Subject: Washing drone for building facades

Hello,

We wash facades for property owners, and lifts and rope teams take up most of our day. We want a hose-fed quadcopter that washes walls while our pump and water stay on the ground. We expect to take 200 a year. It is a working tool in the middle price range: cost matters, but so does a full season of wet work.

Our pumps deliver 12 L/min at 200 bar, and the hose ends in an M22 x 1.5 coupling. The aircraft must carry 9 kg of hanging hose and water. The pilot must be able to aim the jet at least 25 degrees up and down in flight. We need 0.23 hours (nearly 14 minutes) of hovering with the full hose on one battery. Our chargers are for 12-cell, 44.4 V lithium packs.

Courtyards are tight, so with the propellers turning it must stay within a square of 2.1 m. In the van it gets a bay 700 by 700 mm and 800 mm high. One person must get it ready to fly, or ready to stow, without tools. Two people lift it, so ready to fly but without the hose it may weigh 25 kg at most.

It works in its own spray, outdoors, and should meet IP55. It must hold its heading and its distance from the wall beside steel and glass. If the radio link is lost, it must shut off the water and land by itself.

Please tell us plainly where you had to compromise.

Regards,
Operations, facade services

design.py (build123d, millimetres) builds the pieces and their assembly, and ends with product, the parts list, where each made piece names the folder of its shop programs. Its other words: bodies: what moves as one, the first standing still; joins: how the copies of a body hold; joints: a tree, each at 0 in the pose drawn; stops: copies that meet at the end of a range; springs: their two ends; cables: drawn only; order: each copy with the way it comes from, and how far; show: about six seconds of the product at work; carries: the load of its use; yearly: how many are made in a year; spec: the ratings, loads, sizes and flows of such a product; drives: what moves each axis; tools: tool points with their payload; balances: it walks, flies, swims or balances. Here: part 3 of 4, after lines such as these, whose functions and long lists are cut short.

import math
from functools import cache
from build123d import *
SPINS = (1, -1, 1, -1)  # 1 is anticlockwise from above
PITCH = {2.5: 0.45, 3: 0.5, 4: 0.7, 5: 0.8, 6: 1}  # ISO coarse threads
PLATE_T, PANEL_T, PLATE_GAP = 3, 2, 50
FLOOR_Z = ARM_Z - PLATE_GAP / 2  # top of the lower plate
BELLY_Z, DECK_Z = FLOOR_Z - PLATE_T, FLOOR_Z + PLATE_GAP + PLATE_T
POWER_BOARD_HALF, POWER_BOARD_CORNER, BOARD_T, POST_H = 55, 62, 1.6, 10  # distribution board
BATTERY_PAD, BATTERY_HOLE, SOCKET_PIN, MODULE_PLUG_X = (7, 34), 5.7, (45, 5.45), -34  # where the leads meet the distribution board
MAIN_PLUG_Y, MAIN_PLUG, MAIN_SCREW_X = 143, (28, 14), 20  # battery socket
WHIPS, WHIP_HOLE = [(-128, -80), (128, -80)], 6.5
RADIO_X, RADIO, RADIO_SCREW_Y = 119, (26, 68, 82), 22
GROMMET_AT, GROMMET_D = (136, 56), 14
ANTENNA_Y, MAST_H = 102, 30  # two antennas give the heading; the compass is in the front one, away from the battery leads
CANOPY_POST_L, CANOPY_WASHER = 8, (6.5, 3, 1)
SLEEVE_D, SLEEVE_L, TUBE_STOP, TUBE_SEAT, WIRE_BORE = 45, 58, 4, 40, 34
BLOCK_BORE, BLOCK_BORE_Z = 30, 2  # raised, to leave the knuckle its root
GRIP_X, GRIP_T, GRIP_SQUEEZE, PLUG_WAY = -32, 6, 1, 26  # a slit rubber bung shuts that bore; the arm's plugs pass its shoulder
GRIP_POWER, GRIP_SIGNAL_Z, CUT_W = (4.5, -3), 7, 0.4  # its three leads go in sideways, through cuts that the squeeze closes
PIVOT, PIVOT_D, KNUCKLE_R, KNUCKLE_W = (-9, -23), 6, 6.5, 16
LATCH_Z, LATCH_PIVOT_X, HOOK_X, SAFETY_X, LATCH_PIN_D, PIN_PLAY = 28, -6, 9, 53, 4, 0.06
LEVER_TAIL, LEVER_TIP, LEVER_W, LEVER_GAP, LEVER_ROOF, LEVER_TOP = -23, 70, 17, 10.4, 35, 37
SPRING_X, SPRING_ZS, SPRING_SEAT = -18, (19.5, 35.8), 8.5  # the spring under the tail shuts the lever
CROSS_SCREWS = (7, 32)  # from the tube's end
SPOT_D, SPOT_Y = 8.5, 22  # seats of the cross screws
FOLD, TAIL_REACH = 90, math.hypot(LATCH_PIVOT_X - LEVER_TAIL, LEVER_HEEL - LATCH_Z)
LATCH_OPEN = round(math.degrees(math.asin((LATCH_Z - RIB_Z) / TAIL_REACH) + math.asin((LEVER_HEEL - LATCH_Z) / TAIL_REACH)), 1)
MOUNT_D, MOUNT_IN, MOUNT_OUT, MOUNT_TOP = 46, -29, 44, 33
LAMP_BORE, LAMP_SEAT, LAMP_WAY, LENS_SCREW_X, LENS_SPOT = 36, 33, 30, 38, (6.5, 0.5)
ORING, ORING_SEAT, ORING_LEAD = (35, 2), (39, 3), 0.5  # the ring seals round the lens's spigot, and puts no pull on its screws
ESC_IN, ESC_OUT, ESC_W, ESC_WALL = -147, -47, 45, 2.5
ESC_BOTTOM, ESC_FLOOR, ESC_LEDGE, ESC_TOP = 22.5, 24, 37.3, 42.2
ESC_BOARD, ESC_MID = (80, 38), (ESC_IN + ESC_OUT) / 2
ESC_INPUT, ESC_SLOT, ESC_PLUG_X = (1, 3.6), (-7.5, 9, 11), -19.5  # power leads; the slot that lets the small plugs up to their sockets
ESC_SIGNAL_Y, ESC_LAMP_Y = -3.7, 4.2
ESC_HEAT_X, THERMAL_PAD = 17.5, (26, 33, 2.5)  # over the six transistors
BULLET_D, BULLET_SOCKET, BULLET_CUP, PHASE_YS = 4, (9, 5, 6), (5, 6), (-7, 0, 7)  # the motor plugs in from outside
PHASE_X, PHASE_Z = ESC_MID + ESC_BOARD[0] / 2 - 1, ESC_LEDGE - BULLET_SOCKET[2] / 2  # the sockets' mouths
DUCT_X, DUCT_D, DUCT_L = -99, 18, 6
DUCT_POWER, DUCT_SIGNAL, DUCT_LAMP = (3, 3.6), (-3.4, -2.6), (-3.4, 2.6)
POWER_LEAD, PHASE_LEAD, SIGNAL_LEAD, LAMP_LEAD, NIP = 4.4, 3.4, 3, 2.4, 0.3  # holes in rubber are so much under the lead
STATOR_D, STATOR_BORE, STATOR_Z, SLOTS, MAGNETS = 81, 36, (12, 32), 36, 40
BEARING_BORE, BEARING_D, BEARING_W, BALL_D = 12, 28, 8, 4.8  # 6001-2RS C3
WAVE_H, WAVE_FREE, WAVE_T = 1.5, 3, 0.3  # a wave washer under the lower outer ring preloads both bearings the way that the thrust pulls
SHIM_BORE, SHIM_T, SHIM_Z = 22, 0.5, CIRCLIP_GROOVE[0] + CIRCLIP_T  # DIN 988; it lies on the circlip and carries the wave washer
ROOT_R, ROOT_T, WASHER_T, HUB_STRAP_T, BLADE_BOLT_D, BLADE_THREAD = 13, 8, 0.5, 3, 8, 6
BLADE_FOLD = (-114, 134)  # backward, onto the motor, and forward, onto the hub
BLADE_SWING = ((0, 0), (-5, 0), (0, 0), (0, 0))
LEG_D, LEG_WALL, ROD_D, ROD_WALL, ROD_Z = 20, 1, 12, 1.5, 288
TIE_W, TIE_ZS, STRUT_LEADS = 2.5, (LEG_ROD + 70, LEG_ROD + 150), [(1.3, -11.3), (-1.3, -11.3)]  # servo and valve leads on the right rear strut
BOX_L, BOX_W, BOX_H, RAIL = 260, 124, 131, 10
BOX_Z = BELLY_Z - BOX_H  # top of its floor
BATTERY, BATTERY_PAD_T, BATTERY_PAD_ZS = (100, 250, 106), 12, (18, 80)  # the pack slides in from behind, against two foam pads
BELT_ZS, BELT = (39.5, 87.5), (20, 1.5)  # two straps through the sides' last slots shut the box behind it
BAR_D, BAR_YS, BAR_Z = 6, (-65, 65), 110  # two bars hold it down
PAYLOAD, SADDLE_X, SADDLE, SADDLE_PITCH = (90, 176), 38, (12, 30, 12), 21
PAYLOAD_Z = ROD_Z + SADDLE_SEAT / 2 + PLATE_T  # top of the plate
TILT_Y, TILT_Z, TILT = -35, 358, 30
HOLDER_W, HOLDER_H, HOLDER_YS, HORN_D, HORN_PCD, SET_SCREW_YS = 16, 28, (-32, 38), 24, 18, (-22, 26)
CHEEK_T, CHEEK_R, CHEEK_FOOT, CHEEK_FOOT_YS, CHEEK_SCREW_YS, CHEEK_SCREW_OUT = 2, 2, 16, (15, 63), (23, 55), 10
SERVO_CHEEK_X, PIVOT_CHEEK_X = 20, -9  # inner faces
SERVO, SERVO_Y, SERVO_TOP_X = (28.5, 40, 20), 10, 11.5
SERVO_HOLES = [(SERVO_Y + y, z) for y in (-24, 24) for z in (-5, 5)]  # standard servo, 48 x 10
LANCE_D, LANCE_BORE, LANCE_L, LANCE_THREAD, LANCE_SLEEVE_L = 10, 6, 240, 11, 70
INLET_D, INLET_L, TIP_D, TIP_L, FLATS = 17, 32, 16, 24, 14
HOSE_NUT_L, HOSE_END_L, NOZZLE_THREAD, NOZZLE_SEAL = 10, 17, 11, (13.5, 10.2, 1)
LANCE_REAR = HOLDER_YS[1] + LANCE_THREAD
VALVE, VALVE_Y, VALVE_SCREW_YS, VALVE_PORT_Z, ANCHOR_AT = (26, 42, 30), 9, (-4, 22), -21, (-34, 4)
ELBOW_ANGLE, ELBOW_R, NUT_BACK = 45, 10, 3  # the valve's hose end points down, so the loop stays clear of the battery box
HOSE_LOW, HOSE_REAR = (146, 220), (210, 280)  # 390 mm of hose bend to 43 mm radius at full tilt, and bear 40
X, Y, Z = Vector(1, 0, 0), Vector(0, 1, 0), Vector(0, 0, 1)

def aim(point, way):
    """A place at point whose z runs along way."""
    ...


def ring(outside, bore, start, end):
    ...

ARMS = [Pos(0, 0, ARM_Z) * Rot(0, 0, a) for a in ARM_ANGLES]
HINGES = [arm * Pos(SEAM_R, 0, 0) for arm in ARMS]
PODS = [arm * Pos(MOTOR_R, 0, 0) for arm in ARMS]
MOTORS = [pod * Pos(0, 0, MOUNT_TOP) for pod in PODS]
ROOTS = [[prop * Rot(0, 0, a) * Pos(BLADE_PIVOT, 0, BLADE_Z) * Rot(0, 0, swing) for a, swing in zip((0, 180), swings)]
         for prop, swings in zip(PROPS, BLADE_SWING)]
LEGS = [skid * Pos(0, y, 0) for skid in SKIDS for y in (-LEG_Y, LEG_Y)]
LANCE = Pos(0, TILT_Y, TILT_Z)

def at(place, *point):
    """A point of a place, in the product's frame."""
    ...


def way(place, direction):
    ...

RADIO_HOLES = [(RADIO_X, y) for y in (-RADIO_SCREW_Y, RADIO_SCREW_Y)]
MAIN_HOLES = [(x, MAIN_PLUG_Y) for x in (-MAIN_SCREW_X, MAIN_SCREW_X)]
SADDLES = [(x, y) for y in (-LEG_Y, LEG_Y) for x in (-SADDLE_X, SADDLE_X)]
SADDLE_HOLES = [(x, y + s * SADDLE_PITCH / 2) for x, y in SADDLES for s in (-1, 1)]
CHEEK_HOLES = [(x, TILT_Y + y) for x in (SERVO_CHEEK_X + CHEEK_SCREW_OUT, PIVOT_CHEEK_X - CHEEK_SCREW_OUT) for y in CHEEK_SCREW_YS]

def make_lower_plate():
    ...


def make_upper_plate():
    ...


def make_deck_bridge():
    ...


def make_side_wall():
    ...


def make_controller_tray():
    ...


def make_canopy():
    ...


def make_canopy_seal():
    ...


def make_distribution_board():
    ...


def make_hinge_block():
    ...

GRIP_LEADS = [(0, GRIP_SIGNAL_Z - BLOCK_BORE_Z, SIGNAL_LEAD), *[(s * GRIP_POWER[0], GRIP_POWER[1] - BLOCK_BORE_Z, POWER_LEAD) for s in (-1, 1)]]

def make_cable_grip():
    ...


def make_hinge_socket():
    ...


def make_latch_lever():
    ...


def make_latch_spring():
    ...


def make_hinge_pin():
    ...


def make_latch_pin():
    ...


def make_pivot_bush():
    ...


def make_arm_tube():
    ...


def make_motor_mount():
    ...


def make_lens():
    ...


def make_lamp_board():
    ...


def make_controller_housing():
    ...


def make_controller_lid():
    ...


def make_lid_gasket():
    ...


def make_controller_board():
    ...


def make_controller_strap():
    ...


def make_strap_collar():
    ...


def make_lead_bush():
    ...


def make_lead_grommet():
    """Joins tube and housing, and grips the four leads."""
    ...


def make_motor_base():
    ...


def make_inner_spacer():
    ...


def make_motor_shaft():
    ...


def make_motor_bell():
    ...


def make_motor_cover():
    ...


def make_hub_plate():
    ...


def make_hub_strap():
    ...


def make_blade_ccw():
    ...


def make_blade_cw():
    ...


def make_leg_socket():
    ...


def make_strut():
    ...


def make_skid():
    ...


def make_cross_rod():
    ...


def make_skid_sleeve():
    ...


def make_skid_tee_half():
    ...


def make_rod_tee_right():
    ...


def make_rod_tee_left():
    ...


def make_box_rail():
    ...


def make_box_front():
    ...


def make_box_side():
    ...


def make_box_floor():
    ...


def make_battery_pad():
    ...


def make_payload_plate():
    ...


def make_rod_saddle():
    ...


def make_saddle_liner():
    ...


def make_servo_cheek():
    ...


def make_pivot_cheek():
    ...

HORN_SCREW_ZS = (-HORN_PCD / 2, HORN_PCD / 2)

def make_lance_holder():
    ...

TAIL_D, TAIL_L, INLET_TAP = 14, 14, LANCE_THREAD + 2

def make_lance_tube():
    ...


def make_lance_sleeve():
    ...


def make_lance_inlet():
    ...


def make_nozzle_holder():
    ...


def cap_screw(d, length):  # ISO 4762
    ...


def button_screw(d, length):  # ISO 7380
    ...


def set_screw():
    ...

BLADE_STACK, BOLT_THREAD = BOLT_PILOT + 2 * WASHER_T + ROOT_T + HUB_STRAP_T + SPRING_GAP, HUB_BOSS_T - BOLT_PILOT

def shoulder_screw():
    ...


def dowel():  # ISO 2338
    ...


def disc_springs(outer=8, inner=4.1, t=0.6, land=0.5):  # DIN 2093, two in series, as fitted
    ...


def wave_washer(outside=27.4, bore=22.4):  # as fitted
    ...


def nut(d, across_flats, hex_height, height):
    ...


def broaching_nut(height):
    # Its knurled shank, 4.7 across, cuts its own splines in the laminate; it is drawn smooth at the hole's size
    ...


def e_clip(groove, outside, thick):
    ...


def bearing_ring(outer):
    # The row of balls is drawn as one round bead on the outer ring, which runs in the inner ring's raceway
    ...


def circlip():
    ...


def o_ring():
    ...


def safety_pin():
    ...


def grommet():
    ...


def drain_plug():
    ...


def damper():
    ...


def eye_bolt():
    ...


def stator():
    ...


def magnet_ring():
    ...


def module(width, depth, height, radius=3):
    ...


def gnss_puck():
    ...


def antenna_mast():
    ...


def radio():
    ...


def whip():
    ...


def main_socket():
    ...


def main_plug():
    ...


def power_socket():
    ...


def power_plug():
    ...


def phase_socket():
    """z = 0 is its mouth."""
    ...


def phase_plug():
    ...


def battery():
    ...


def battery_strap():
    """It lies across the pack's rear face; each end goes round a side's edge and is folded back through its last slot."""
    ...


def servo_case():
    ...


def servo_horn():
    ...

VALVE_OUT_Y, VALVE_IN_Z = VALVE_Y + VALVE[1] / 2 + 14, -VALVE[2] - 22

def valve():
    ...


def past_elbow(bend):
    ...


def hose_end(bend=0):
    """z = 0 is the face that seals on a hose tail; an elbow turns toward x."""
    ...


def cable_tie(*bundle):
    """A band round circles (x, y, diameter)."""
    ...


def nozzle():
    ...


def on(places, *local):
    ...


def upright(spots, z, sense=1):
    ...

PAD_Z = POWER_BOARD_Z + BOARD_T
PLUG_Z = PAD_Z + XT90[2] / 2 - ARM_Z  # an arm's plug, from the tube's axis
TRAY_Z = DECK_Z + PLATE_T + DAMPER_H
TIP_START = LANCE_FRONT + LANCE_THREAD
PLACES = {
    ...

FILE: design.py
    "Battery pad": [Plane((0, -BOX_L / 2, BOX_Z + z), X, Y).location for z in BATTERY_PAD_ZS],
    "Battery": [Pos(0, (BOX_L - BATTERY[1]) / 2, BOX_Z)],
    "Battery strap": [Pos(0, 0, BOX_Z + z) for z in BELT_ZS],
    # Spray unit
    "Payload plate": [Pos(0, 0, PAYLOAD_Z - PLATE_T)],
    "Rod saddle": [Pos(x, y, ROD_Z) for x, y in SADDLES],
    "Saddle liner": [aim((x - SADDLE[0] / 2, y, ROD_Z), X) for x, y in SADDLES],
    "Saddle screw": upright(SADDLE_HOLES, PAYLOAD_Z),
    "Servo cheek": [LANCE],
    "Pivot cheek": [LANCE],
    "Cheek screw": upright(CHEEK_HOLES, PAYLOAD_Z + CHEEK_T),
    "Cheek nut": upright(CHEEK_HOLES, PAYLOAD_Z - PLATE_T, -1),
    "Servo case": [LANCE],
    "Servo horn": [LANCE],
    "Servo nut": on([LANCE], *[aim((SERVO_CHEEK_X + CHEEK_T, y, z), X) for y, z in SERVO_HOLES]),
    "Servo screw": on([LANCE], *[aim((SERVO_CHEEK_X - 2.5, y, z), -X) for y, z in SERVO_HOLES]),
    "Lance holder": [LANCE],
    "Horn screw": on([LANCE], *[aim((3 - HOLDER_W / 2, 0, z), -X) for z in HORN_SCREW_ZS]),
    "Lance tube": [LANCE * aim((0, LANCE_REAR, 0), -Y)],
    "Lance set screw": on([LANCE], *[Pos(0, y, LANCE_D / 2 + 8) for y in SET_SCREW_YS]),
    "Lance sleeve": [LANCE * aim((0, HOLDER_YS[0], 0), -Y)],
    "Lance inlet": [LANCE * Plane((0, HOLDER_YS[1], 0), X, Y).location],
    "Nozzle holder": [LANCE * Plane((0, TIP_START, 0), X, -Y).location],
    "Nozzle seal": [LANCE * aim((0, TIP_START - TIP_L, 0), -Y)],
    "Nozzle": [LANCE * Plane((0, TIP_START - TIP_L - NOZZLE_SEAL[2], 0), X, -Y).location],
    "Hose end": [LANCE * aim((0, HOLDER_YS[1] + INLET_L, 0), Y)],
    "Hose elbow": [Plane((0, VALVE_OUT_Y, PAYLOAD_Z - PLATE_T + VALVE_PORT_Z), -Z, Y).location],
    "Water valve": [Pos(0, 0, PAYLOAD_Z - PLATE_T)],
    "Valve screw": upright([(0, y) for y in VALVE_SCREW_YS], PAYLOAD_Z),
    "Hose anchor": [Pos(*ANCHOR_AT, PAYLOAD_Z - PLATE_T)],
    "Anchor nut": [Pos(*ANCHOR_AT, PAYLOAD_Z)],
}


def copies(name, shape):
    return [place * shape for place in PLACES[name]]


if __name__ == "__main__":
    m3_locknut = nut(3, 5.5, 2.4, 4)
    assembly = Compound(children=[
        *copies("Lower plate", make_lower_plate()),  # Lower plate
        *copies("Upper plate", make_upper_plate()),  # Upper plate
        *copies("Side wall", make_side_wall()),  # Side wall
        *copies("Canopy post", broaching_nut(CANOPY_POST_L)),  # Canopy post
        *copies("Press nut", broaching_nut(1.5)),  # Press nut
        *copies("Deck bridge", make_deck_bridge()),  # Deck bridge
        *copies("Bridge screw", button_screw(3, 8)),  # Bridge screw
        *copies("Canopy seal", make_canopy_seal()),  # Canopy seal
        *copies("Canopy", make_canopy()),  # Canopy
        *copies("Canopy washer", ring(*CANOPY_WASHER[:2], 0, CANOPY_WASHER[2])),  # Canopy washer
        *copies("Canopy screw", button_screw(3, 8)),  # Canopy screw
        *copies("Standoff", ring(6, 3, 0, PLATE_GAP)),  # Standoff
        *copies("Standoff screw", button_screw(3, 8)),  # Standoff screw
        *copies("Block screw", button_screw(4, 10)),  # Block screw
        *copies("Board post", ring(6, 3, 0, POST_H)),  # Board post
        *copies("Post screw", button_screw(3, 8)),  # Post screw
        *copies("Distribution board", make_distribution_board()),  # Distribution board
        *copies("Distribution screw", button_screw(3, 6)),  # Distribution screw
        *copies("Power socket", power_socket()),  # Power socket
        *copies("Power plug", power_plug()),  # Power plug
        *copies("Battery socket", main_socket()),  # Battery socket
        *copies("Battery socket screw", button_screw(3, 10)),  # Battery socket screw
        *copies("Battery plug", main_plug()),  # Battery plug
        *copies("Grommet", grommet()),  # Grommet
        *copies("Drain plug", drain_plug()),  # Drain plug
        *copies("Radio", radio()),  # Radio
        *copies("Radio screw", button_screw(3, 8)),  # Radio screw
        *copies("Whip antenna", whip()),  # Whip antenna
        *copies("Whip nut", nut(6.35, 8, 2, 2)),  # Whip nut
        *copies("Damper", damper()),  # Damper
        *copies("Controller tray", make_controller_tray()),  # Controller tray
        *copies("Flight controller", module(48, 72, 22)),  # Flight controller
        *copies("Power module", module(34, 54, 16)),  # Power module
        *copies("Signal hub", module(38, 62, 14)),  # Signal hub
        *copies("Antenna mast", antenna_mast()),  # Antenna mast
        *copies("Satellite receiver", gnss_puck()),  # Satellite receiver
        *copies("Heading antenna", gnss_puck()),  # Heading antenna
        *copies("Wall radar", module(64, 18, 26)),  # Wall radar
        *copies("Hinge block", make_hinge_block()),  # Hinge block
        *copies("Cable grip", make_cable_grip()),  # Cable grip
        *copies("Cable tie", cable_tie(*GRIP_LEADS)),  # Cable tie
        *copies("Pivot bush", make_pivot_bush()),  # Pivot bush
        *copies("Hinge socket", make_hinge_socket()),  # Hinge socket
        *copies("Hinge pin", make_hinge_pin()),  # Hinge pin
        *copies("Hinge clip", e_clip(5, 11, 0.7)),  # Hinge clip
        *copies("Latch lever", make_latch_lever()),  # Latch lever
        *copies("Latch spring", make_latch_spring()),  # Latch spring
        *copies("Latch pin", make_latch_pin()),  # Latch pin
        *copies("Latch clip", e_clip(3.2, 7, 0.6)),  # Latch clip
        *copies("Safety pin", safety_pin()),  # Safety pin
        *copies("Socket screw", button_screw(4, 6)),  # Socket screw
        *copies("Socket pinch screw", cap_screw(4, 14)),  # Socket pinch screw
        *copies("Arm tube", make_arm_tube()),  # Arm tube
        *copies("Socket dowel", dowel()),  # Socket dowel
        *copies("Mount dowel", dowel()),  # Mount dowel
        *copies("Motor mount", make_motor_mount()),  # Motor mount
        *copies("Mount screw", button_screw(4, 6)),  # Mount screw
        *copies("Mount pinch screw", cap_screw(4, 20)),  # Mount pinch screw
        *copies("Lamp board", make_lamp_board()),  # Lamp board
        *copies("Lens seal", o_ring()),  # Lens seal
        *copies("Lens", make_lens()),  # Lens
        *copies("Lens screw", button_screw(3, 8)),  # Lens screw
        *copies("Strap collar", make_strap_collar()),  # Strap collar
        *copies("Lead grommet", make_lead_grommet()),  # Lead grommet
        *copies("Controller housing", make_controller_housing()),  # Controller housing
        *copies("Lead bush", make_lead_bush()),  # Lead bush
        *copies("Phase socket", phase_socket()),  # Phase socket
        *copies("Phase plug", phase_plug()),  # Phase plug
        *copies("Nose screw", cap_screw(3, 10)),  # Nose screw
        *copies("Controller strap", make_controller_strap()),  # Controller strap
        *copies("Strap screw", button_screw(3, 6)),  # Strap screw
        *copies("Controller board", make_controller_board()),  # Controller board
        *copies("Controller board screw", button_screw(2.5, 6)),  # Controller board screw
        *copies("Thermal pad", module(*THERMAL_PAD)),  # Thermal pad
        *copies("Lid gasket", make_lid_gasket()),  # Lid gasket
        *copies("Controller lid", make_controller_lid()),  # Controller lid
        *copies("Lid screw", button_screw(2.5, 8)),  # Lid screw
        *copies("Motor base", make_motor_base()),  # Motor base
        *copies("Motor screw", cap_screw(4, 12)),  # Motor screw
        *copies("Stator", stator()),  # Stator
        *copies("Bearing outer ring", bearing_ring(outer=True)),  # Bearing outer ring
        *copies("Bearing inner ring", bearing_ring(outer=False)),  # Bearing inner ring
        *copies("Wave washer", wave_washer()),  # Wave washer
        *copies("Bearing shim", ring(BEARING_D - 0.1, SHIM_BORE, 0, SHIM_T)),  # Bearing shim
        *copies("Circlip", circlip()),  # Circlip
        *copies("Motor shaft", make_motor_shaft()),  # Motor shaft
        *copies("Inner spacer", make_inner_spacer()),  # Inner spacer
        *copies("Shaft washer", ring(16, 5.3, 0, 1.5)),  # Shaft washer
        *copies("Shaft screw", button_screw(5, 12)),  # Shaft screw
        *copies("Motor bell", make_motor_bell()),  # Motor bell
        *copies("Magnet ring", magnet_ring()),  # Magnet ring
        *copies("Motor cover", make_motor_cover()),  # Motor cover
        *copies("Cover screw", button_screw(2.5, 6)),  # Cover screw
        *copies("Hub plate", make_hub_plate()),  # Hub plate
        *copies("Hub screw", cap_screw(4, 12)),  # Hub screw
        *copies("Blade washer", ring(22, BLADE_BOLT_D + 0.2, 0, WASHER_T)),  # Blade washer
        *copies("Blade CCW", make_blade_ccw()),  # Blade CCW
        *copies("Blade CW", make_blade_cw()),  # Blade CW
        *copies("Hub strap", make_hub_strap()),  # Hub strap
        *copies("Blade spring", disc_springs()),  # Blade spring
        *copies("Blade bolt", shoulder_screw()),  # Blade bolt
        *copies("Leg socket", make_leg_socket()),  # Leg socket
        *copies("Leg screw", button_screw(4, 10)),  # Leg screw
        *copies("Leg pinch screw", cap_screw(4, 14)),  # Leg pinch screw
        *copies("Strut", make_strut()),  # Strut
        *copies("Strut tie", cable_tie((0, 0, LEG_D), *[(x, y, 2.5) for x, y in STRUT_LEADS])),  # Strut tie
        *copies("Skid", make_skid()),  # Skid
        *copies("Skid sleeve", make_skid_sleeve()),  # Skid sleeve
        *copies("Skid tee half", make_skid_tee_half()),  # Skid tee half
        *copies("Skid tee bolt", cap_screw(3, 30)),  # Skid tee bolt
        *copies("Skid tee nut", m3_locknut),  # Skid tee nut
        *copies("Cross rod", make_cross_rod()),  # Cross rod
        *copies("Rod tee right", make_rod_tee_right()),  # Rod tee right
        *copies("Rod tee left", make_rod_tee_left()),  # Rod tee left
        *copies("Strut bolt", cap_screw(3, 30)),  # Strut bolt
        *copies("Rod bolt", cap_screw(3, 25)),  # Rod bolt
        *copies("Ear bolt", cap_screw(3, 12)),  # Ear bolt
        *copies("Rod tee nut", m3_locknut),  # Rod tee nut
        *copies("Box rail", make_box_rail()),  # Box rail
        *copies("Rail screw", button_screw(3, 10)),  # Rail screw
        *copies("Box side", make_box_side()),  # Box side
        *copies("Side screw", button_screw(3, 8)),  # Side screw
        *copies("Box front", make_box_front()),  # Box front
        *copies("Front screw", button_screw(3, 8)),  # Front screw
        *copies("Box floor", make_box_floor()),  # Box floor
        *copies("Box bar", ring(BAR_D, 3, 0, BOX_W)),  # Box bar
        *copies("Bar screw", button_screw(3, 8)),  # Bar screw
        *copies("Battery pad", make_battery_pad()),  # Battery pad
        *copies("Battery", battery()),  # Battery
        *copies("Battery strap", battery_strap()),  # Battery strap
        *copies("Payload plate", make_payload_plate()),  # Payload plate
        *copies("Rod saddle", make_rod_saddle()),  # Rod saddle
        *copies("Saddle liner", make_saddle_liner()),  # Saddle liner
        *copies("Saddle screw", button_screw(3, 25)),  # Saddle screw
        *copies("Servo cheek", make_servo_cheek()),  # Servo cheek
        *copies("Pivot cheek", make_pivot_cheek()),  # Pivot cheek
        *copies("Cheek screw", button_screw(3, 10)),  # Cheek screw
        *copies("Cheek nut", m3_locknut),  # Cheek nut
        *copies("Servo case", servo_case()),  # Servo case
        *copies("Servo horn", servo_horn()),  # Servo horn
        *copies("Servo screw", button_screw(3, 10)),  # Servo screw

        *copies("Servo nut", m3_locknut),  # Servo nut
        *copies("Lance holder", make_lance_holder()),  # Lance holder
        *copies("Horn screw", cap_screw(3, 16)),  # Horn screw
        *copies("Lance tube", make_lance_tube()),  # Lance tube
        *copies("Lance set screw", set_screw()),  # Lance set screw
        *copies("Lance sleeve", make_lance_sleeve()),  # Lance sleeve
        *copies("Lance inlet", make_lance_inlet()),  # Lance inlet
        *copies("Nozzle holder", make_nozzle_holder()),  # Nozzle holder
        *copies("Nozzle seal", ring(*NOZZLE_SEAL[:2], 0, NOZZLE_SEAL[2])),  # Nozzle seal
        *copies("Nozzle", nozzle()),  # Nozzle
        *copies("Hose end", hose_end()),  # Hose end
        *copies("Hose elbow", hose_end(ELBOW_ANGLE)),  # Hose elbow
        *copies("Water valve", valve()),  # Water valve
        *copies("Valve screw", button_screw(4, 10)),  # Valve screw
        *copies("Hose anchor", eye_bolt()),  # Hose anchor
        *copies("Anchor nut", nut(5, 8, 4.7, 6.2)),  # Anchor nut
    ])


# ---- The product
def names(*pieces):
    return [f"{piece}-{i + 1}" for piece in pieces for i in range(len(PLACES[piece]))]


def of(k, *pieces):
    """The copies that belong to arm, leg or side wall k."""
    return [f"{piece}-{k * n + i + 1}" for piece in pieces for n in [len(PLACES[piece]) // 4] for i in range(n)]


def place_of(copy):
    piece, _, number = copy.rpartition("-")
    return PLACES[piece][int(number) - 1]


def blade_name(k, i):
    return f"Blade {'CCW' if SPINS[k] > 0 else 'CW'}-{k // 2 * 2 + i + 1}"


def made(material, finish, *pieces):
    return {piece: {"folder": piece.lower().replace(" ", "_"), "material": material, "finish": finish} for piece in pieces}


def standard(size, finish, *pieces):
    return {piece: {"bought": size, "finish": finish} for piece in pieces}


def unit(name, material, finish, grams, **more):
    return {"bought": name, "material": material, "finish": finish, "grams": grams, **more}


def thread(male, d, start, end, pitch=None):
    return {"male": male, "d": d, "pitch": pitch or PITCH[d], "from": list(start), "to": list(end)}


BLACK, CARBON, STEEL, DARK_STEEL, NYLON = "#1d1e22 anodised", "#2a2c31 plastic", "stainless steel", "blackened steel", "#1f2023 plastic"
MOTOR_SET = "frameless outrunner motor 8120, 110 rpm/V, 36 slots 40 poles, 50 V 3 kW peak, potted windings"
BEARING = "BEARING 6001-2RS C3"
SERVO_UNIT = "waterproof metal-gear servo 40 x 20, 7.4 V 4.4 N m"
PIECES = {
    **made("phenolic laminate", CARBON, "Upper plate", "Deck bridge", "Side wall", "Controller tray", "Box side", "Box front", "Box floor"),
    **made("ASA", "#b9b8b8 plastic", "Canopy"),
    **made("foam", "black foam", "Canopy seal", "Lid gasket", "Battery pad"),
    **made("foam", "#45474d foam", "Skid sleeve"),
    **made("rubber EPDM", "black rubber", "Cable grip", "Strap collar", "Saddle liner", "Lance sleeve"),
    **made("silicone", "black rubber", "Lead grommet", "Lead bush"),
    **made("aluminium 7075-T6", BLACK, "Hinge socket", "Latch lever", "Hub plate", "Hub strap"),
    **made("aluminium 6061-T6", BLACK, "Lower plate", "Motor mount", "Controller housing", "Controller lid", "Motor base", "Motor bell", "Motor cover"),
    **made("aluminium 6061-T6", BLACK, "Hinge block", "Leg socket", "Strut", "Skid", "Cross rod", "Box rail", "Rod saddle", "Lance holder"),
    **made("aluminium 6061-T6", "#30343f anodised", "Arm tube"),
    **made("aluminium 6061-T6", "#3f4858 anodised", "Payload plate"),
    **made("aluminium 6061-T6", "aluminium", "Inner spacer"),
    **made("aluminium 5052-H32", BLACK, "Controller strap", "Servo cheek", "Pivot cheek"),
    **made("stainless steel 420", STEEL, "Hinge pin", "Latch pin"),
    **made("stainless steel 303", STEEL, "Motor shaft"),
    **made("stainless steel 304", STEEL, "Lance tube", "Latch spring"),
    **made("phosphor bronze", "bronze", "Pivot bush"),
    **made("brass C360", "brass", "Lance inlet", "Nozzle holder"),
    **made("PA6-GF30", NYLON, "Skid tee half", "Rod tee right", "Rod tee left"),
    **made("PPS-GF40", "#585d6c plastic", "Blade CCW", "Blade CW"),
    **made("PC", "clear", "Lens"),
    **made("FR4", "green", "Distribution board", "Controller board", "Lamp board"),
    **standard("ISO7380 M2.5x6", STEEL, "Controller board screw", "Cover screw"),
    **standard("ISO7380 M2.5x8", DARK_STEEL, "Lid screw"),
    **standard("ISO7380 M3x6", STEEL, "Distribution screw", "Strap screw"),
    **standard("ISO7380 M3x8", STEEL, "Standoff screw", "Post screw", "Radio screw", "Bridge screw", "Canopy screw", "Lens screw"),
    **standard("ISO7380 M3x8", DARK_STEEL, "Side screw", "Front screw", "Bar screw"),
    **standard("ISO7380 M3x10", STEEL, "Battery socket screw", "Rail screw", "Cheek screw", "Servo screw"),
    **standard("ISO7380 M3x25", DARK_STEEL, "Saddle screw"),
    **standard("ISO7380 M4x6", STEEL, "Socket screw", "Mount screw"),
    **standard("ISO7380 M4x10", STEEL, "Block screw", "Leg screw", "Valve screw"),
    **standard("ISO7380 M5x12", STEEL, "Shaft screw"),
    **standard("ISO4762 M3x10", STEEL, "Nose screw"),
    **standard("ISO4762 M3x12", DARK_STEEL, "Ear bolt"),
    **standard("ISO4762 M3x16", STEEL, "Horn screw"),
    **standard("ISO4762 M3x25", DARK_STEEL, "Rod bolt"),
    **standard("ISO4762 M3x30", DARK_STEEL, "Skid tee bolt", "Strut bolt"),
    **standard("ISO4762 M4x12", DARK_STEEL, "Motor screw", "Hub screw"),
    **standard("ISO4762 M4x14", DARK_STEEL, "Socket pinch screw", "Leg pinch screw"),
    **standard("ISO4762 M4x20", DARK_STEEL, "Mount pinch screw"),
    **standard("ISO4026 M4x8", STEEL, "Lance set screw"),
    **standard("ISO10511 M3", DARK_STEEL, "Skid tee nut", "Rod tee nut", "Cheek nut", "Servo nut"),
    **standard("ISO7040 M5", STEEL, "Anchor nut"),
    **standard("ISO2338 4x6", STEEL, "Socket dowel", "Mount dowel"),
    **standard("DIN6799 5", STEEL, "Hinge clip"),
    **standard("DIN6799 3.2", STEEL, "Latch clip"),
    **standard(f"ORING {ORING[0]}x{ORING[1]}", "black rubber", "Lens seal"),
    "Press nut": unit("broaching nut M3 for laminate", "stainless steel", STEEL, 0.3, threads=[thread(False, 3, (0, 0, -1.5), (0, 0, 1.5))]),
    "Canopy post": unit("broaching standoff M3 x 8 for laminate, tapped through", "stainless steel", STEEL, 1.2,
                        threads=[thread(False, 3, (0, 0, -1.5), (0, 0, CANOPY_POST_L))]),
    "Standoff": unit("round standoff M3 x 50, tapped through", "aluminium", "#b01818 anodised", 2.9,
                     threads=[thread(False, 3, (0, 0, 0), (0, 0, PLATE_GAP))]),
    "Board post": unit("round standoff M3 x 10, tapped through", "aluminium", "aluminium", 0.6, threads=[thread(False, 3, (0, 0, 0), (0, 0, POST_H))]),
    "Box bar": unit("round standoff M3 x 124, tapped at both ends", "aluminium", BLACK, 7,
                    threads=[thread(False, 3, (0, 0, 0), (0, 0, 12)), thread(False, 3, (0, 0, BOX_W), (0, 0, BOX_W - 12))]),
    "Power socket": unit("XT90PW board socket, keyed, 90 A", "PA6", "yellow plastic", 8),
    "Power plug": unit("XT90 cable plug, keyed, 90 A", "PA6", "yellow plastic", 7),
    "Phase socket": unit("4 mm bullet socket for boards, gold-plated, 70 A", "brass", "brass", 1.3),
    "Phase plug": unit("4 mm bullet plug, gold-plated, 70 A", "brass", "brass", 1.4),
    "Battery socket": unit("anti-spark panel socket, 8 mm contacts, keyed, 110 A, 300 A peak", "PA6", "yellow plastic", 18,
                           threads=[thread(False, 3, (x, 0, 0), (x, 0, 8)) for x, _ in MAIN_HOLES]),
    "Battery plug": unit("anti-spark cable plug, 8 mm contacts, keyed, 110 A, 300 A peak", "PA6", "yellow plastic", 16),
    "Canopy washer": unit("sealing washer 3 x 6.5 x 1", "rubber EPDM", "grey rubber", 0.05),
    "Grommet": unit("cable grommet 11 x 14 x 3", "rubber EPDM", "black rubber", 0.6),
    "Drain plug": unit("push-in plug with lip for a 3.4 mm hole in 3 mm sheet, IP55", "rubber EPDM", "black rubber", 0.3),
    "Cable tie": unit("cable tie 2.5 x 100", "PA6", NYLON, 0.2, flexible=True),
    "Strut tie": unit("cable tie 2.5 x 100", "PA6", NYLON, 0.3, flexible=True),
    "Radio": unit("control and data radio 2.4 GHz, 12 V 4 W, IP67", "aluminium", BLACK, 110,
                  threads=[thread(False, 3, (0, y, 0), (0, y, -7)) for _, y in RADIO_HOLES]),
    "Whip antenna": unit("whip antenna 2.4 GHz with SMA bulkhead", "ABS", NYLON, 12, threads=[thread(True, 6.35, (0, 0, 0), (0, 0, 9), 0.706)]),
    "Whip nut": unit("SMA nut 1/4-36", "brass", "brass", 0.4, threads=[thread(False, 6.35, (0, 0, 0), (0, 0, 2), 0.706)]),
    "Damper": unit("push-in silicone damper 12 x 8", "silicone", "#3a6fc0 rubber", 0.9),
    "Flight controller": unit("flight controller with three inertial units and barometer, 5 V 4 W", "aluminium", BLACK, 87),
    "Power module": unit("power module 18 to 60 V in; 12 V 5 A, 7.4 V 6 A and 5 V 3 A out", "aluminium", BLACK, 45),
    "Signal hub": unit("CAN hub with servo and valve outputs, 12 V 1 W", "ABS", NYLON, 40),
    "Satellite receiver": unit("two-antenna RTK satellite receiver with compass, 5 V 1 W", "ABS", "white plastic", 45),
    "Heading antenna": unit("second RTK antenna", "ABS", "white plastic", 25),
    "Antenna mast": unit("self-adhesive antenna mast 30 mm", "PA6", NYLON, 7),
    "Wall radar": unit("77 GHz distance radar, 12 V 2 W", "ABS", NYLON, 50),
    "Safety pin": unit("quick-release pin 4 x 17 with sprung ball and lanyard", "stainless steel", STEEL, 3),
    "Thermal pad": unit("soft thermal gap pad 26 x 33 x 2.5, 6 W/m K", "silicone", "#8890a0 rubber", 5),
    "Stator": unit(MOTOR_SET, "electrical steel", "copper", 380),
    "Magnet ring": unit(MOTOR_SET, "steel", BLACK, 150),
    "Bearing outer ring": unit(BEARING, "steel", STEEL, 15),
    "Bearing inner ring": unit(BEARING, "steel", STEEL, 7),
    "Circlip": unit("circlip DIN 472 28 x 1.2", "spring steel", DARK_STEEL, 1.8, flexible=True),
    "Wave washer": unit(f"wave washer 22.4 x 27.4 x {WAVE_T}, {WAVE_FREE} high when free, 50 N at {WAVE_H}", "spring steel", DARK_STEEL, 0.5, flexible=True),
    "Bearing shim": unit(f"shim ring DIN 988 {SHIM_BORE} x {BEARING_D} x {SHIM_T}", "stainless steel", STEEL, 0.9),
    "Shaft washer": unit("washer 5.3 x 16 x 1.5", "stainless steel", STEEL, 2),
    "Blade washer": unit("nylon friction washer 8.2 x 22 x 0.5", "PA6", NYLON, 0.2),
    "Blade spring": unit("two disc springs DIN 2093 B 16 x 8.2 x 0.6 in series, 380 N", "stainless steel", STEEL, 1.4, flexible=True),
    "Blade bolt": unit("low-head shoulder screw 8 x 16, M6", "stainless steel", STEEL, 10,
                       threads=[thread(True, BLADE_THREAD, (0, 0, -BLADE_STACK), (0, 0, -BLADE_STACK - BOLT_THREAD))]),
    "Battery": unit("lithium battery 12S 44.4 V 24.2 Ah 25 C with handle, 300 A fuse, protection board and thermistor, IP55", "ABS", "#26272b plastic", 5940),
    "Battery strap": unit("hook-and-loop battery strap 20 x 250", "fabric", "black fabric", 5),
    "Servo case": unit(SERVO_UNIT, "aluminium", "#1478b4 anodised", 68),
    "Servo horn": unit(SERVO_UNIT, "aluminium", BLACK, 5,
                       threads=[thread(False, 3, (HOLDER_W / 2, 0, z), (HOLDER_W / 2 + 3, 0, z)) for z in HORN_SCREW_ZS]),
    "Nozzle": unit("fan nozzle 15 deg, 1.2 mm, M10 x 1, 280 bar", "brass", "brass", 8,
                   threads=[thread(True, LANCE_D, (0, 0, 0), (0, 0, -NOZZLE_THREAD), 1)]),
    "Nozzle seal": unit("copper sealing ring DIN 7603 A 10 x 13.5", "copper", "copper", 0.5),
    "Hose end": unit("crimped swivel hose end DN4, M14 x 1.5, with face seal, 280 bar", "stainless steel", STEEL, 22,
                     threads=[thread(False, TAIL_D, (0, 0, 0), (0, 0, -HOSE_NUT_L), 1.5)]),
    "Hose elbow": unit("crimped swivel hose end DN4, 45 deg, M14 x 1.5, with face seal, 280 bar", "stainless steel", STEEL, 25,
                       threads=[thread(False, TAIL_D, (0, 0, 0), (0, 0, -HOSE_NUT_L), 1.5)]),
    "Water valve": unit("solenoid valve, shut without power, 12 V 10 W, 250 bar, with M22 x 1.5 coupling", "brass", "brass", 290,
                        threads=[*[thread(False, 4, (0, y, 0), (0, y, -9)) for y in VALVE_SCREW_YS],
                                 thread(True, TAIL_D, (0, VALVE_OUT_Y, VALVE_PORT_Z), (0, VALVE_OUT_Y - 12, VALVE_PORT_Z), 1.5)]),
    "Hose anchor": unit("eye bolt M5 x 12", "stainless steel", STEEL, 12, threads=[thread(True, 5, (0, 0, 0), (0, 0, 12))]),
}
PIECES["Lance tube"]["threads"] = [thread(True, LANCE_D, (0, 0, z), (0, 0, z + s * (LANCE_THREAD + 2)), 1) for z, s in ((0, 1), (LANCE_L, -1))]
PIECES["Lance inlet"]["threads"] = [thread(False, LANCE_D, (0, 0, 0), (0, 0, INLET_TAP), 1),
                                    thread(True, TAIL_D, (0, 0, INLET_L), (0, 0, INLET_L - TAIL_L + 3), 1.5)]
PIECES["Nozzle holder"]["threads"] = [thread(False, LANCE_D, (0, 0, 0), (0, 0, TIP_L), 1)]

ARM_PIECES = ("Hinge socket", "Hinge pin", "Hinge clip", "Socket screw", "Socket pinch screw", "Socket dowel", "Arm tube", "Motor mount", "Mount screw",
              "Mount pinch screw", "Mount dowel", "Lamp board", "Lens seal", "Lens", "Lens screw", "Strap collar", "Lead grommet", "Controller housing",
              "Lead bush", "Phase socket", "Phase plug", "Nose screw", "Controller strap", "Strap screw", "Controller board", "Controller board screw",
              "Thermal pad", "Lid gasket", "Controller lid", "Lid screw", "Motor base", "Motor screw", "Stator", "Bearing outer ring", "Wave washer",
              "Bearing shim", "Circlip")
ROTOR_PIECES = ("Motor bell", "Motor shaft", "Bearing inner ring", "Inner spacer", "Shaft washer", "Shaft screw", "Magnet ring", "Motor cover",
                "Cover screw", "Hub plate", "Hub screw", "Blade washer", "Hub strap", "Blade spring", "Blade bolt")
LANCE_PIECES = ("Servo horn", "Lance holder", "Horn screw", "Lance tube", "Lance set screw", "Lance sleeve", "Lance inlet", "Nozzle holder",
                "Nozzle seal", "Nozzle")
BODIES = {"frame": ["Lower plate-1"], "lance": [*names(*LANCE_PIECES), "Hose end-1"]}
JOINTS = [{"name": "lance tilt", "type": "hinge", "on": "frame", "moves": "lance", "at": at(LANCE, 0, 0, 0), "axis": [-1, 0, 0], "range": [-TILT, TILT]}]
DRIVES = [{"joint": "lance tilt", "by": ["Servo case-1", "Servo horn-1"], "rated": 1.5, "peak": 4.4, "speed": 300}]
STOPS, JOINS, SPRINGS = [], [], []
# Every screw in metal that has no other lock gets thread locker. It is listed, as glue, only where the screw turns or holds a pin fast
FOURFOLD_JOINS = {
    "clamp": [("Hinge socket", "Arm tube"), ("Motor mount", "Arm tube"), ("Leg socket", "Strut")],
    "press": [("Motor shaft", "Motor bell"), ("Bearing inner ring", "Motor shaft"), ("Canopy post", "Side wall"),
              ("Pivot bush", "Hinge block"),  # set wet, in jointing compound
              ("Socket dowel", "Hinge socket"), ("Mount dowel", "Motor mount"),
              ("Cable grip", "Hinge block"), ("Lead bush", "Controller housing"),  # rubber, squeezed in by hand
              ("Strap collar", "Arm tube"), ("Lens seal", "Lens"),  # stretched on
              ("Power plug", "Power socket")],  # held by its sprung contacts and pulled by hand
    "solder": [("Phase socket", "Controller board")],
    "glue": [("Stator", "Motor base"), ("Magnet ring", "Motor bell"),  # epoxy
             ("Shaft screw", "Motor shaft"), ("Cover screw", "Motor bell"), ("Hub screw", "Motor bell"), ("Blade bolt", "Hub plate"),  # thread locker
             ("Lens screw", "Motor mount"),  # neutral-curing silicone, which locks and seals, and doesn't crack the lens
             ("Lead grommet", "Controller housing"), ("Lead grommet", "Arm tube"),  # silicone sealant
             ("Lamp board", "Motor mount"),  # heat-conducting silicone; the board's back is potted first, clear of the mount's drain hole
             ("Thermal pad", "Controller lid")]}  # self-adhesive

for k, hinge in enumerate(HINGES):
    n = k + 1
    BODIES.update({f"arm {n}": of(k, *ARM_PIECES), f"latch {n}": of(k, "Latch lever", "Latch pin", "Latch clip"),
                   f"safety pin {n}": of(k, "Safety pin"), f"rotor {n}": of(k, *ROTOR_PIECES)})
    JOINTS += [
        # Once the latch is open, a hand carries the arm down; folded, it hangs against its heels
        {"name": f"fold {n}", "type": "hinge", "on": "frame", "moves": f"arm {n}", "at": at(hinge, PIVOT[0], 0, PIVOT[1]), "axis": way(hinge, Y),
         "range": [0, FOLD], "after": {f"latch {n}": LATCH_OPEN - 1}, "holds_by": [f"Latch pin-{2 * n}", f"Hinge socket-{n}"]},
        {"name": f"latch {n}", "type": "hinge", "on": "frame", "moves": f"latch {n}", "at": at(hinge, LATCH_PIVOT_X, 0, LATCH_Z), "axis": way(hinge, -Y),
         "range": [0, LATCH_OPEN], "holds_by": [f"Safety pin-{n}", f"Latch lever-{n}"]},
        {"name": f"safety {n}", "type": "slide", "on": f"arm {n}", "moves": f"safety pin {n}", "at": at(hinge, SAFETY_X, 0, LATCH_Z),
         "axis": way(hinge, -Y), "range": [0, 25], "loose": True},
        {"name": f"rotor {n}", "type": "hinge", "on": f"arm {n}", "moves": f"rotor {n}", "at": at(MOTORS[k], 0, 0, 0), "axis": [0, 0, SPINS[k]]}]
    for i, tag in enumerate("ab"):
        BODIES[f"blade {n}{tag}"] = [blade_name(k, i)]
        JOINTS.append({"name": f"blade {n}{tag}", "type": "hinge", "on": f"rotor {n}", "moves": f"blade {n}{tag}", "at": at(ROOTS[k][i], 0, 0, 0),
                       "axis": [0, 0, 1], "range": sorted(SPINS[k] * end - BLADE_SWING[k][i] for end in BLADE_FOLD),
                       "holds_by": [of(k, "Blade washer")[2 * i + 1], blade_name(k, i)]})
    # 0.087 N m/A: 32 A rated, 65 A peak; 4000 rpm under the propeller's full load
    DRIVES.append({"joint": f"rotor {n}", "by": [f"Stator-{n}", f"Magnet ring-{n}"], "rated": 2.8, "peak": 5.6, "speed": 24000})
    STOPS += [{"joint": f"fold {n}", "at": angle, "between": [f"Hinge socket-{n}", f"Hinge block-{n}"]} for angle in (0, FOLD)]
    STOPS += [{"joint": f"latch {n}", "at": LATCH_OPEN, "between": [f"Latch lever-{n}", f"Hinge block-{n}"]},
              {"joint": f"latch {n}", "at": 0, "between": [f"Latch pin-{2 * n}", f"Hinge socket-{n}"]}]
    SPRINGS.append({"copy": f"Latch spring-{n}", "from": ["frame", at(hinge, SPRING_X, 0, SPRING_ZS[0])],
                    "to": [f"latch {n}", at(hinge, SPRING_X, 0, SPRING_ZS[1])]})
    JOINS += [[plug, socket, "press"] for plug, socket in zip(of(k, "Phase plug"), of(k, "Phase socket"))]  # sprung contacts
    JOINS += [[f"Bearing outer ring-{2 * n}", f"Motor base-{n}", "glue"]]  # retaining compound
    JOINS += [[copy, f"{host}-{n}", how] for how, pairs in FOURFOLD_JOINS.items() for piece, host in pairs for copy in of(k, piece)]
    JOINS += [[f"Power socket-{n}", "Distribution board-1", "solder"], [f"Press nut-{n}", "Upper plate-1", "press"],
              [f"Damper-{n}", "Deck bridge-1", "snap"], [f"Damper-{n}", "Controller tray-1", "snap"],
              *[[f"Side wall-{n}", host, "glue"]  # a bead of sealant all round
                for host in ("Lower plate-1", "Upper plate-1", f"Hinge block-{n}", f"Hinge block-{n % 4 + 1}")],
              [f"Skid sleeve-{n}", f"Skid-{k // 2 + 1}", "press"], [f"Saddle liner-{n}", f"Cross rod-{k // 2 + 1}", "press"]]  # stretched on
JOINS += [[copy, "Upper plate-1", "glue"] for copy in names("Power module", "Signal hub", "Antenna mast", "Wall radar", "Canopy seal")]  # tape
JOINS += [[copy, mast, "glue"] for copy, mast in zip(names("Satellite receiver", "Heading antenna"), names("Antenna mast"))]  # tape
JOINS += [[copy, "Box front-1", "glue"] for copy in names("Battery pad")] + [["Flight controller-1", "Controller tray-1", "glue"]]  # tape
JOINS += [["Lance tube-1", copy, "glue"] for copy in names("Lance inlet", "Nozzle holder")]  # thread sealant
JOINS += [[copy, "Strut-2", "tie"] for copy in names("Strut tie")]
JOINS += [[copy, host, "tie"] for copy in names("Battery strap") for host in names("Box side")]  # closed by hook and loop
JOINS += [[copy, "Lower plate-1", "snap"] for copy in names("Drain plug")]
JOINS += [["Pivot bush-9", "Pivot cheek-1", "press"], ["Grommet-1", "Lower plate-1", "snap"],
          ["Lance sleeve-1", "Lance tube-1", "press"],  # stretched on
          ["Battery plug-1", "Battery socket-1", "press"]]  # held by its sprung contacts and pulled by hand


# ---- Order of assembly
def put(what, direction=None, travel=40):
    """One step, or one for each way that the copies point; without a direction each comes along its own z."""
    ways = {}
    for copy in what:
        ways.setdefault(tuple(way(place_of(copy), Z) if direction is None else direction), []).append(copy)
    return [{"put": group, "from": list(towards), "travel": travel} for towards, group in ways.items()]


def first(what):
    return [{"put": what}]


def group(name, *steps):
    return [{"group": name, "steps": [step for some in steps for step in some]}]


def clips(what):
    """An E-clip goes on against its opening."""
    return [step for copy in what for step in put([copy], way(place_of(copy), -X), 12)]


def each(steps):
    return [step for k in range(4) for step in steps(k)]


def arm_steps(k):
    n, out, inward, mine = k + 1, way(ARMS[k], X), way(ARMS[k], -X), lambda *pieces: of(k, *pieces)
    lower, upper = zip(mine("Bearing outer ring"), mine("Bearing inner ring"))
    to_bore = (BLOCK_BORE_Z - PLUG_Z) * Z
    return [
        # The bell is balanced to grade G6.3, with epoxy putty inside its rim
        *group(f"bell {n}", first(mine("Motor bell")), put(mine("Motor shaft"), Z, 60), put(mine("Magnet ring"), -Z)),
        *group(f"motor {n}", first(mine("Motor base")), put(upper, -Z), put(mine("Inner spacer"), -Z), put(lower, -Z), put(mine("Wave washer"), -Z),
               put(mine("Bearing shim"), -Z), put(mine("Circlip"), -Z, 10), put(mine("Stator"), Z), put([f"@bell {n}"], Z, 50),
               put(mine("Shaft washer"), -Z), put(mine("Shaft screw")), put(mine("Motor cover"), Z), put(mine("Cover screw"))),
        *group(f"controller {n}", first(mine("Controller board")), put(mine("Phase socket"), -Z)),
        *group(f"lid {n}", first(mine("Controller lid")), put(mine("Thermal pad"), -Z)),
        *group(f"dome {n}", first(mine("Lens")), put(mine("Lens seal"), inward, 15)),
        *group(f"arm {n}", first(mine("Arm tube")), put(mine("Strap collar"), out, 180),
               put(mine("Hinge socket"), inward, 70), put(mine("Socket dowel")), put(mine("Socket screw")), put(mine("Socket pinch screw")),
               put(mine("Motor mount"), out, 70), put(mine("Mount dowel")), put(mine("Mount screw")), put(mine("Mount pinch screw")),
               put(mine("Controller housing"), Z), put(mine("Nose screw")), put(mine("Controller strap"), -Z, 70), put(mine("Strap screw")),
               # The leads come up through the duct and the grommet closes round them. The board goes down over them; they are soldered or plugged in on top
               put(mine("Lead grommet"), Z), put([f"@controller {n}"], Z), put(mine("Controller board screw")),
               put(mine("Lid gasket"), Z), put([f"@lid {n}"], Z), put(mine("Lid screw")),
               put(mine("Lamp board")), put([f"@dome {n}"], out), put(mine("Lens screw")),
               # The motor's leads carry their plugs and bushes; these go in while it is held just outboard of its seat
               put(mine("Phase plug"), travel=22), put(mine("Lead bush"), travel=6), put([f"@motor {n}"], Z), put(mine("Motor screw"))),
        # The arm hangs beside its block while its plugs go in through the bore and are mated through the hatch; the bung follows them
        {"put": mine("Power plug"), "path": [list(move) for move in (12 * Vector(out), to_bore, 200 * Vector(out))]},
        *group(f"bung {n}", first(mine("Cable grip")), [{"put": mine("Cable tie"), "in_place": "tied"}]), *put([f"@bung {n}"], out, 50),
        *put([f"@arm {n}"], out), *put(mine("Hinge pin")), *clips(mine("Hinge clip")),
        *put(mine("Latch spring")), *put(mine("Latch lever"), Z), *put(mine("Latch pin")), *clips(mine("Latch clip")), *put(mine("Safety pin"))]


def propeller_steps(k):
    """Blades are weighed and paired by moment; the whole propeller is then balanced on its pilot to 20 g mm, by sanding the heavier tip."""
    washers = of(k, "Blade washer")
    return [*group(f"propeller {k + 1}", first(of(k, "Hub plate")), put(washers[::2]), put([blade_name(k, 0), blade_name(k, 1)]), put(washers[1::2]),
                   put(of(k, "Hub strap")), put(of(k, "Blade spring")), put(of(k, "Blade bolt"))),
            *put([f"@propeller {k + 1}"], Z), *put(of(k, "Hub screw"))]


def tee_steps(k):
    return [*put(of(k, "Rod tee right"), travel=20), *put(of(k, "Rod tee left"), travel=20), *put(of(k, "Strut bolt", "Rod bolt", "Ear bolt")),
            *put(of(k, "Rod tee nut"), travel=10),
            *put(of(k, "Skid tee half"), travel=20), *put(of(k, "Skid tee bolt")), *put(of(k, "Skid tee nut"), travel=10)]


def leg_steps(k):
    return group(f"leg {k + 1}", first(of(k, "Leg socket")), put(of(k, "Strut"), way(LEGS[k], -Z), 45), put(of(k, "Leg pinch screw")))


def wall_steps(k):
    return group(f"wall {k + 1}", first(of(k, "Side wall")), put(of(k, "Canopy post"))) + put([f"@wall {k + 1}"], Z, 60)


def rod_steps(i):
    liners = names("Saddle liner")[2 * i:]
    return group(f"rod {i + 1}", first([f"Cross rod-{i + 1}"]), put(liners[:1], -X, 150), put(liners[1:2], X, 150)) + put([f"@rod {i + 1}"], -Z)


LOW_SIDE_SCREWS, HIGH_SIDE_SCREWS = [[f"Side screw-{n + row}" for n in (1, 2, 5, 6)] for row in (0, 2)]
ORDER = [
    *each(leg_steps), *first(names("Lower plate")), *each(lambda k: put([f"@leg {k + 1}"], -Z)), *put(names("Leg screw")),
    *put(names("Standoff", "Board post", "Hinge block", "Battery socket", "Grommet"), Z), *put(names("Pivot bush")[:8], travel=12),
    *put(names("Standoff screw")[:8] + names("Block screw")[:16] + names("Post screw", "Battery socket screw")),
    *put(names("Drain plug"), travel=12),
    *put(names("Box rail")[2:] + names("Radio", "Whip antenna"), -Z), *put(names("Rail screw")[6:] + names("Radio screw", "Whip nut")),
    *group("distributor", first(names("Distribution board")), put(names("Power socket"), Z)),
    *put(["@distributor"], Z, 60), *put(names("Distribution screw")),
    *group("box", first(names("Box floor")), put(names("Box rail")[:2], Z), put(names("Rail screw")[:6]), put(names("Box side")),
           put(LOW_SIDE_SCREWS), put(names("Box bar"), Z), put(names("Bar screw"))),
    *group("front", first(names("Box front")), put(names("Battery pad"))),
    *each(wall_steps), *group("deck", first(names("Upper plate")), put(names("Press nut")), put(names("Canopy seal"))),
    *put(["@deck"], Z), *put(names("Standoff screw")[8:] + names("Block screw")[16:]),
    *put(["@box"], -Z, 140), *put(HIGH_SIDE_SCREWS), *put(["@front"], -Y), *put(names("Front screw")),
    *rod_steps(0), *rod_steps(1), *put(names("Skid"), -Z), *each(tee_steps), *put(names("Skid sleeve"), travel=90),
    *each(arm_steps),
    *group("gun", first(names("Servo cheek")), put(names("Servo case", "Servo horn"), -X), put(names("Servo screw")), put(names("Servo nut"), travel=10),
           put(names("Lance holder"), -X), put(names("Horn screw")), put(names("Lance tube"), -Y, 90), put(names("Lance inlet"), Y),
           put(names("Lance sleeve"), -Y, 170), put(names("Nozzle holder")), put(names("Nozzle seal")), put(names("Nozzle")),
           # The lance is turned until the nozzle's slot stands upright
           put(names("Lance set screw"))),
    *group("pivot", first(names("Pivot cheek")), put(["Pivot bush-9"])),
    *group("spray unit", first(names("Payload plate")), put(names("Water valve"), -Z), put(names("Valve screw")), put(["@gun"], Z), put(["@pivot"], -X),
           put(names("Cheek screw"), travel=12), put(names("Cheek nut"), travel=6), put(names("Hose anchor"), -Z), put(names("Anchor nut"))),
    {"put": ["@spray unit"], "path": [[0, 0, 56], [0, -300, 0]]}, *put(names("Rod saddle"), -Z), *put(names("Saddle screw"), travel=25),
    *put(["Hose end-1"]), {"put": ["Hose elbow-1"], "path": [[0, HOSE_NUT_L + 0.5, 0], [0, 0, -40]]}, {"put": names("Strut tie"), "in_place": "tied"},
    *group("autopilot", first(names("Deck bridge")), put(names("Damper")), put(names("Controller tray")), put(names("Flight controller"))),
    *put(["@autopilot"], Z), *put(names("Bridge screw")), *put(names("Power module", "Signal hub", "Antenna mast", "Wall radar")),
    *put(names("Satellite receiver", "Heading antenna")),
    *put(names("Canopy"), Z, 120), *put(names("Canopy washer")), *put(names("Canopy screw")), *each(propeller_steps),
    *put(names("Battery"), Y, 270), {"put": names("Battery strap"), "in_place": "threaded"}, *put(names("Battery plug"), -Z, 20)]


# ---- Wiring
# Rails
#   44.4 V, 79 A hovering with the full hose, 250 A for seconds: battery and its 300 A fuse > 8 AWG pair > anti-spark plug (the isolator)
#       > distribution board > XT90 > 12 AWG pair > each controller board, 19.5 A hovering, 63 A for seconds
#   44.4 V 2 A: distribution board > 5 A fuse > XT30 > power module
#   12 V 0.6 A in each pod: step-down converter on the controller board > gate drivers, 3.3 V for its processor
#       > resettable fuse and 27 ohm > keyed lead > lamp board, so a shorted lamp leaves the rotor running
#   12 V 5 A: power module > signal hub > radio, water valve and, through the flight controller, radar
#   7.4 V 6 A: power module > signal hub > servo
#   5 V 3 A: power module > flight controller > satellite receiver
# Loads and inputs
#   rotors 1 to 4: the three-phase bridge of their controller board, three 14 AWG phase leads on bullet plugs; no encoder or brake
#       a shunt in the bridge's return holds the current to 65 A, and at 98 A a comparator opens the bridge within the same pulse
#   controller boards: throttle and telemetry on a keyed lead from the flight controller, which adds up their currents for the charge used
#   lance servo and water valve: outputs of the signal hub, a lead each down the right rear strut
#   radar and satellite receiver: CAN; heading antenna: coaxial lead to the receiver; radio: serial link and two coaxial leads
#   stop: the transmitter's guarded switch ends the throttle pulses and the bridges open; without a signal the aircraft shuts its valve and lands
# All leads but the battery's, the phase leads and the arms' power pairs hold two or more cores, and each is drawn as one cable
# A braided sleeve covers an arm's leads at its hinge, and sealant closes the belly grommet round its leads
def run(body, place, *stations):
    """Stations (x, y, z, direction) of a cable, given in a place's own frame."""
    return [[body, at(place, x, y, z), way(place, direction)] for x, y, z, direction in stations]


def cable(d, finish, *runs):
    return {"d": d, "finish": finish, "through": [station for some in runs for station in some]}


def through_arm(k, y, grip, duct):
    """From the hinge block's grip to the pod's grommet. Six half waves in the tube give the 45 mm that folding draws out."""
    waves = [(310 + 48 * i, y, 13 * (-1) ** i, X) for i in range(6)]
    return [*run("frame", HINGES[k], (GRIP_X - TIE_W - 1, *grip, X), (GRIP_X + GRIP_T + 1, *grip, X)), *run(f"arm {k + 1}", ARMS[k], (272, y, 0, X), *waves),
            *run(f"arm {k + 1}", PODS[k], (DUCT_X + duct[0], duct[1], ESC_FLOOR - DUCT_L - 1, Z), (DUCT_X + duct[0], duct[1], ESC_FLOOR, Z))]


def to_socket(duct, y):
    """From the grommet up through the controller board's slot, to a socket on its upper side."""
    z = ESC_LEDGE + BOARD_T + 2
    return [(DUCT_X + duct[0], duct[1], z - 9.5, Z), (ESC_MID + ESC_PLUG_X + 3, y, z, -X)]


def to_hub(y, *stations):
    """Up through the belly grommet and the deck's hatch."""
    return run("frame", WORLD, *stations, (74, y, DECK_Z - 6, Z), (88, y, DECK_Z + 7, X), (95, y, DECK_Z + 7, X))


def in_grommet(dx, dy, start):
    return [(GROMMET_AT[0] + dx, GROMMET_AT[1] + dy, z, Z) for z in (start, 580)]


def up_strut(lead):
    return run("frame", LEGS[1], *[(*lead, z + TIE_W / 2, Z) for z in TIE_ZS])


WORLD, RED, DARK = Pos(), "red rubber", "black rubber"
CABLES = []
for k, (arm, pod) in enumerate(zip(ARMS, PODS)):
    body, sx, sy = f"arm {k + 1}", *[round(math.copysign(1, v)) for v in way(arm, X)[:2]]
    for s, colour in ((1, RED), (-1, DARK)):  # an XT90's chamfered side is minus; the pair makes half a turn on its way to the block
        CABLES.append(cable(POWER_LEAD, colour, run("frame", arm, (POWER_BOARD_CORNER + 14, -SOCKET_PIN[1] * s, PLUG_Z, X),
                                                    (105, 0, 3 * s - 6, (1, 0.3 * s, 0)), (135, 5 * s, -4, X)),
                            through_arm(k, 5 * s, (GRIP_POWER[0] * s, GRIP_POWER[1]), (DUCT_POWER[0], DUCT_POWER[1] * s)),
                            run(body, pod, (ESC_MID + ESC_INPUT[0], ESC_INPUT[1] * s, ESC_LEDGE, Z))))
    CABLES.append(cable(SIGNAL_LEAD, DARK,
                        run("frame", WORLD, (24 * sx, 10 * sy, TRAY_Z + 12, sx * X), (46 * sx, 14 * sy, TRAY_Z + 12, sx * X),
                            (60 * sx, 20 * sy, DECK_Z - 2, -Z)),
                        run("frame", arm, (120, 0, 12, X)), through_arm(k, 0, (0, GRIP_SIGNAL_Z), DUCT_SIGNAL),
                        run(body, pod, *to_socket(DUCT_SIGNAL, ESC_SIGNAL_Y))))
    lamp_x, lamp_y = DUCT_X + DUCT_LAMP[0], DUCT_LAMP[1]
    CABLES.append(cable(LAMP_LEAD, DARK, run(body, pod, (LAMP_SEAT, 0, 0, -X), (DUCT_X + 30, 0, -6, -X), (lamp_x, lamp_y, ESC_FLOOR - DUCT_L - 1, Z),
                                             (lamp_x, lamp_y, ESC_FLOOR, Z), *to_socket(DUCT_LAMP, ESC_LAMP_Y))))
    CABLES += [cable(PHASE_LEAD, DARK, run(body, pod, (PHASE_X + BULLET_CUP[1], y, PHASE_Z, X), (ESC_OUT + 3, y, PHASE_Z, X),
                                           (-33, y, MOUNT_TOP + STATOR_Z[0] - 2.5, (0.35, 0, 1)))) for y in PHASE_YS]
    # The safety pin's lanyard
    CABLES.append(cable(1, STEEL, run(f"safety pin {k + 1}", HINGES[k], (SAFETY_X, -LEVER_W / 2 - 4.5, LATCH_Z, -Y)),
                        run(body, HINGES[k], (SAFETY_X, -34, 10, -Z), (TUBE_STOP + CROSS_SCREWS[1] + 3.8, -SPOT_Y - 1.2, 0, -X))))
for s, colour in ((1, RED), (-1, DARK)):
    x = -BATTERY_PAD[0] * s
    CABLES += [cable(7, colour, run("frame", WORLD, (x, BOX_L / 2, BOX_Z + 56, Y), (x, BOX_L / 2 + 22, BOX_Z + 78, Z), (x, MAIN_PLUG_Y, FLOOR_Z - 30, Z))),
               cable(7, colour, run("frame", WORLD, (x, MAIN_PLUG_Y, FLOOR_Z + 8, Z), (x, MAIN_PLUG_Y - 26, 608, -Y), (x, 68, 608, -Y),
                                    (x, BATTERY_PAD[1], PAD_Z, -Z)))]
CABLES += [
    # Distribution board to power module; power module to flight controller and to hub; flight controller to hub
    cable(4, DARK, run("frame", WORLD, (MODULE_PLUG_X, 0, PAD_Z, Z), (-72, 0, DECK_Z - 6, Z), (-88, 0, DECK_Z + 8, -X), (-95, 0, DECK_Z + 8, -X))),
    cable(3, DARK, run("frame", WORLD, (-112, 27, DECK_Z + 8, Y), (-90, 52, DECK_Z + 8, X), (-30, 56, TRAY_Z + 8, X), (-12, 36, TRAY_Z + 12, -Y))),
    cable(4, DARK, run("frame", WORLD, (-112, -27, DECK_Z + 8, -Y), (-70, -80, DECK_Z + 5, X), (70, -80, DECK_Z + 5, X), (114, -31, DECK_Z + 7, Y))),
    cable(3, DARK, run("frame", WORLD, (12, 36, TRAY_Z + 12, Y), (30, 56, TRAY_Z + 8, X), (90, 54, DECK_Z + 8, X), (114, 31, DECK_Z + 7, -Y))),
    # Satellite receiver, heading antenna and radar
    cable(3, DARK, run("frame", WORLD, (0, -36, TRAY_Z + 12, -Y), (0, 27 - ANTENNA_Y, DECK_Z + MAST_H + 4, -Y))),
    cable(2, DARK, run("frame", WORLD, (0, ANTENNA_Y - 27, DECK_Z + MAST_H + 8, -Y), (0, 0, TRAY_Z + 29, -Y), (0, 27 - ANTENNA_Y, DECK_Z + MAST_H + 8, -Y))),
    cable(3, DARK, run("frame", WORLD, (16, -36, TRAY_Z + 12, -Y), (22, -85, TRAY_Z + 6, -Y), (22, -131, DECK_Z + 12, -Y))),
    # Servo, valve and radio
    cable(2.5, "#7a3a1c rubber", run("frame", LANCE, (34, SERVO_Y + SERVO[1] / 2, 0, Y)),
          run("frame", WORLD, (44, 22, 368, X), (56, 22, 330, -Z), (110, 30, 236, X), (160, 44, 290, (0.3, 0, 1))), up_strut(STRUT_LEADS[0]),
          to_hub(12, *in_grommet(2.5, 0, 540), (124, 22, 600, (-1, -1, 0)))),
    cable(2.5, DARK, run("frame", WORLD, (43, 4, PAYLOAD_Z - 22, X), (75, 51, ROD_Z, X), (132, 48, ROD_Z + 4, X)), up_strut(STRUT_LEADS[1]),
          to_hub(18, *in_grommet(-2.5, 0, 540), (120, 26, 596, (-1, -1, 0)))),
    cable(3, DARK, to_hub(6, (RADIO_X + 6, RADIO[1] / 2, 530, Y), *in_grommet(0, -3, 550), (126, 18, 592, (-1, -1, 0)))),
    # Right and left whip
    cable(2, DARK, run("frame", WORLD, (RADIO_X + 1, -RADIO[1] / 2 - 8, BELLY_Z - 58, -Y), (138, -42, 520, Y), (140, 30, 545, Y), *in_grommet(1.5, 3, 562),
                       (146, 0, 596, -Y), (*WHIPS[1], BELLY_Z + 9, -Z))),
    cable(2, DARK, run("frame", WORLD, (RADIO_X + 6, -RADIO[1] / 2 - 8, BELLY_Z - 73, -Y), (137, -42, 505, Y), (137, 30, 540, Y), *in_grommet(-1.5, 3, 562),
                       (132, 24, 604, (-0.5, -1, 0)), (90, -16, 612, (-1, -1, 0)), (0, -70, 614, -X), (-96, -68, 614, -X), (*WHIPS[0], BELLY_Z + 9, -Z))),
    # Pressure hose DN4, 280 bar, crimped into its two ends
    cable(8, DARK, run("frame", PLACES["Hose elbow"][0] * past_elbow(ELBOW_ANGLE), (0, 0, HOSE_END_L, Z)),
          run("frame", WORLD, (0, *HOSE_LOW, Y), (0, *HOSE_REAR, Z)),
          run("lance", LANCE, (0, HOLDER_YS[1] + INLET_L + HOSE_END_L, 0, -Y))),
]


def every(joint, value):
    return {f"{joint} {n}": value for n in range(1, 5)}


BLADES_FOLDED = {f"blade {k + 1}{tag}": angle - swing for k in range(4) for tag, angle, swing in zip("ab", (88, -88), BLADE_SWING[k])}
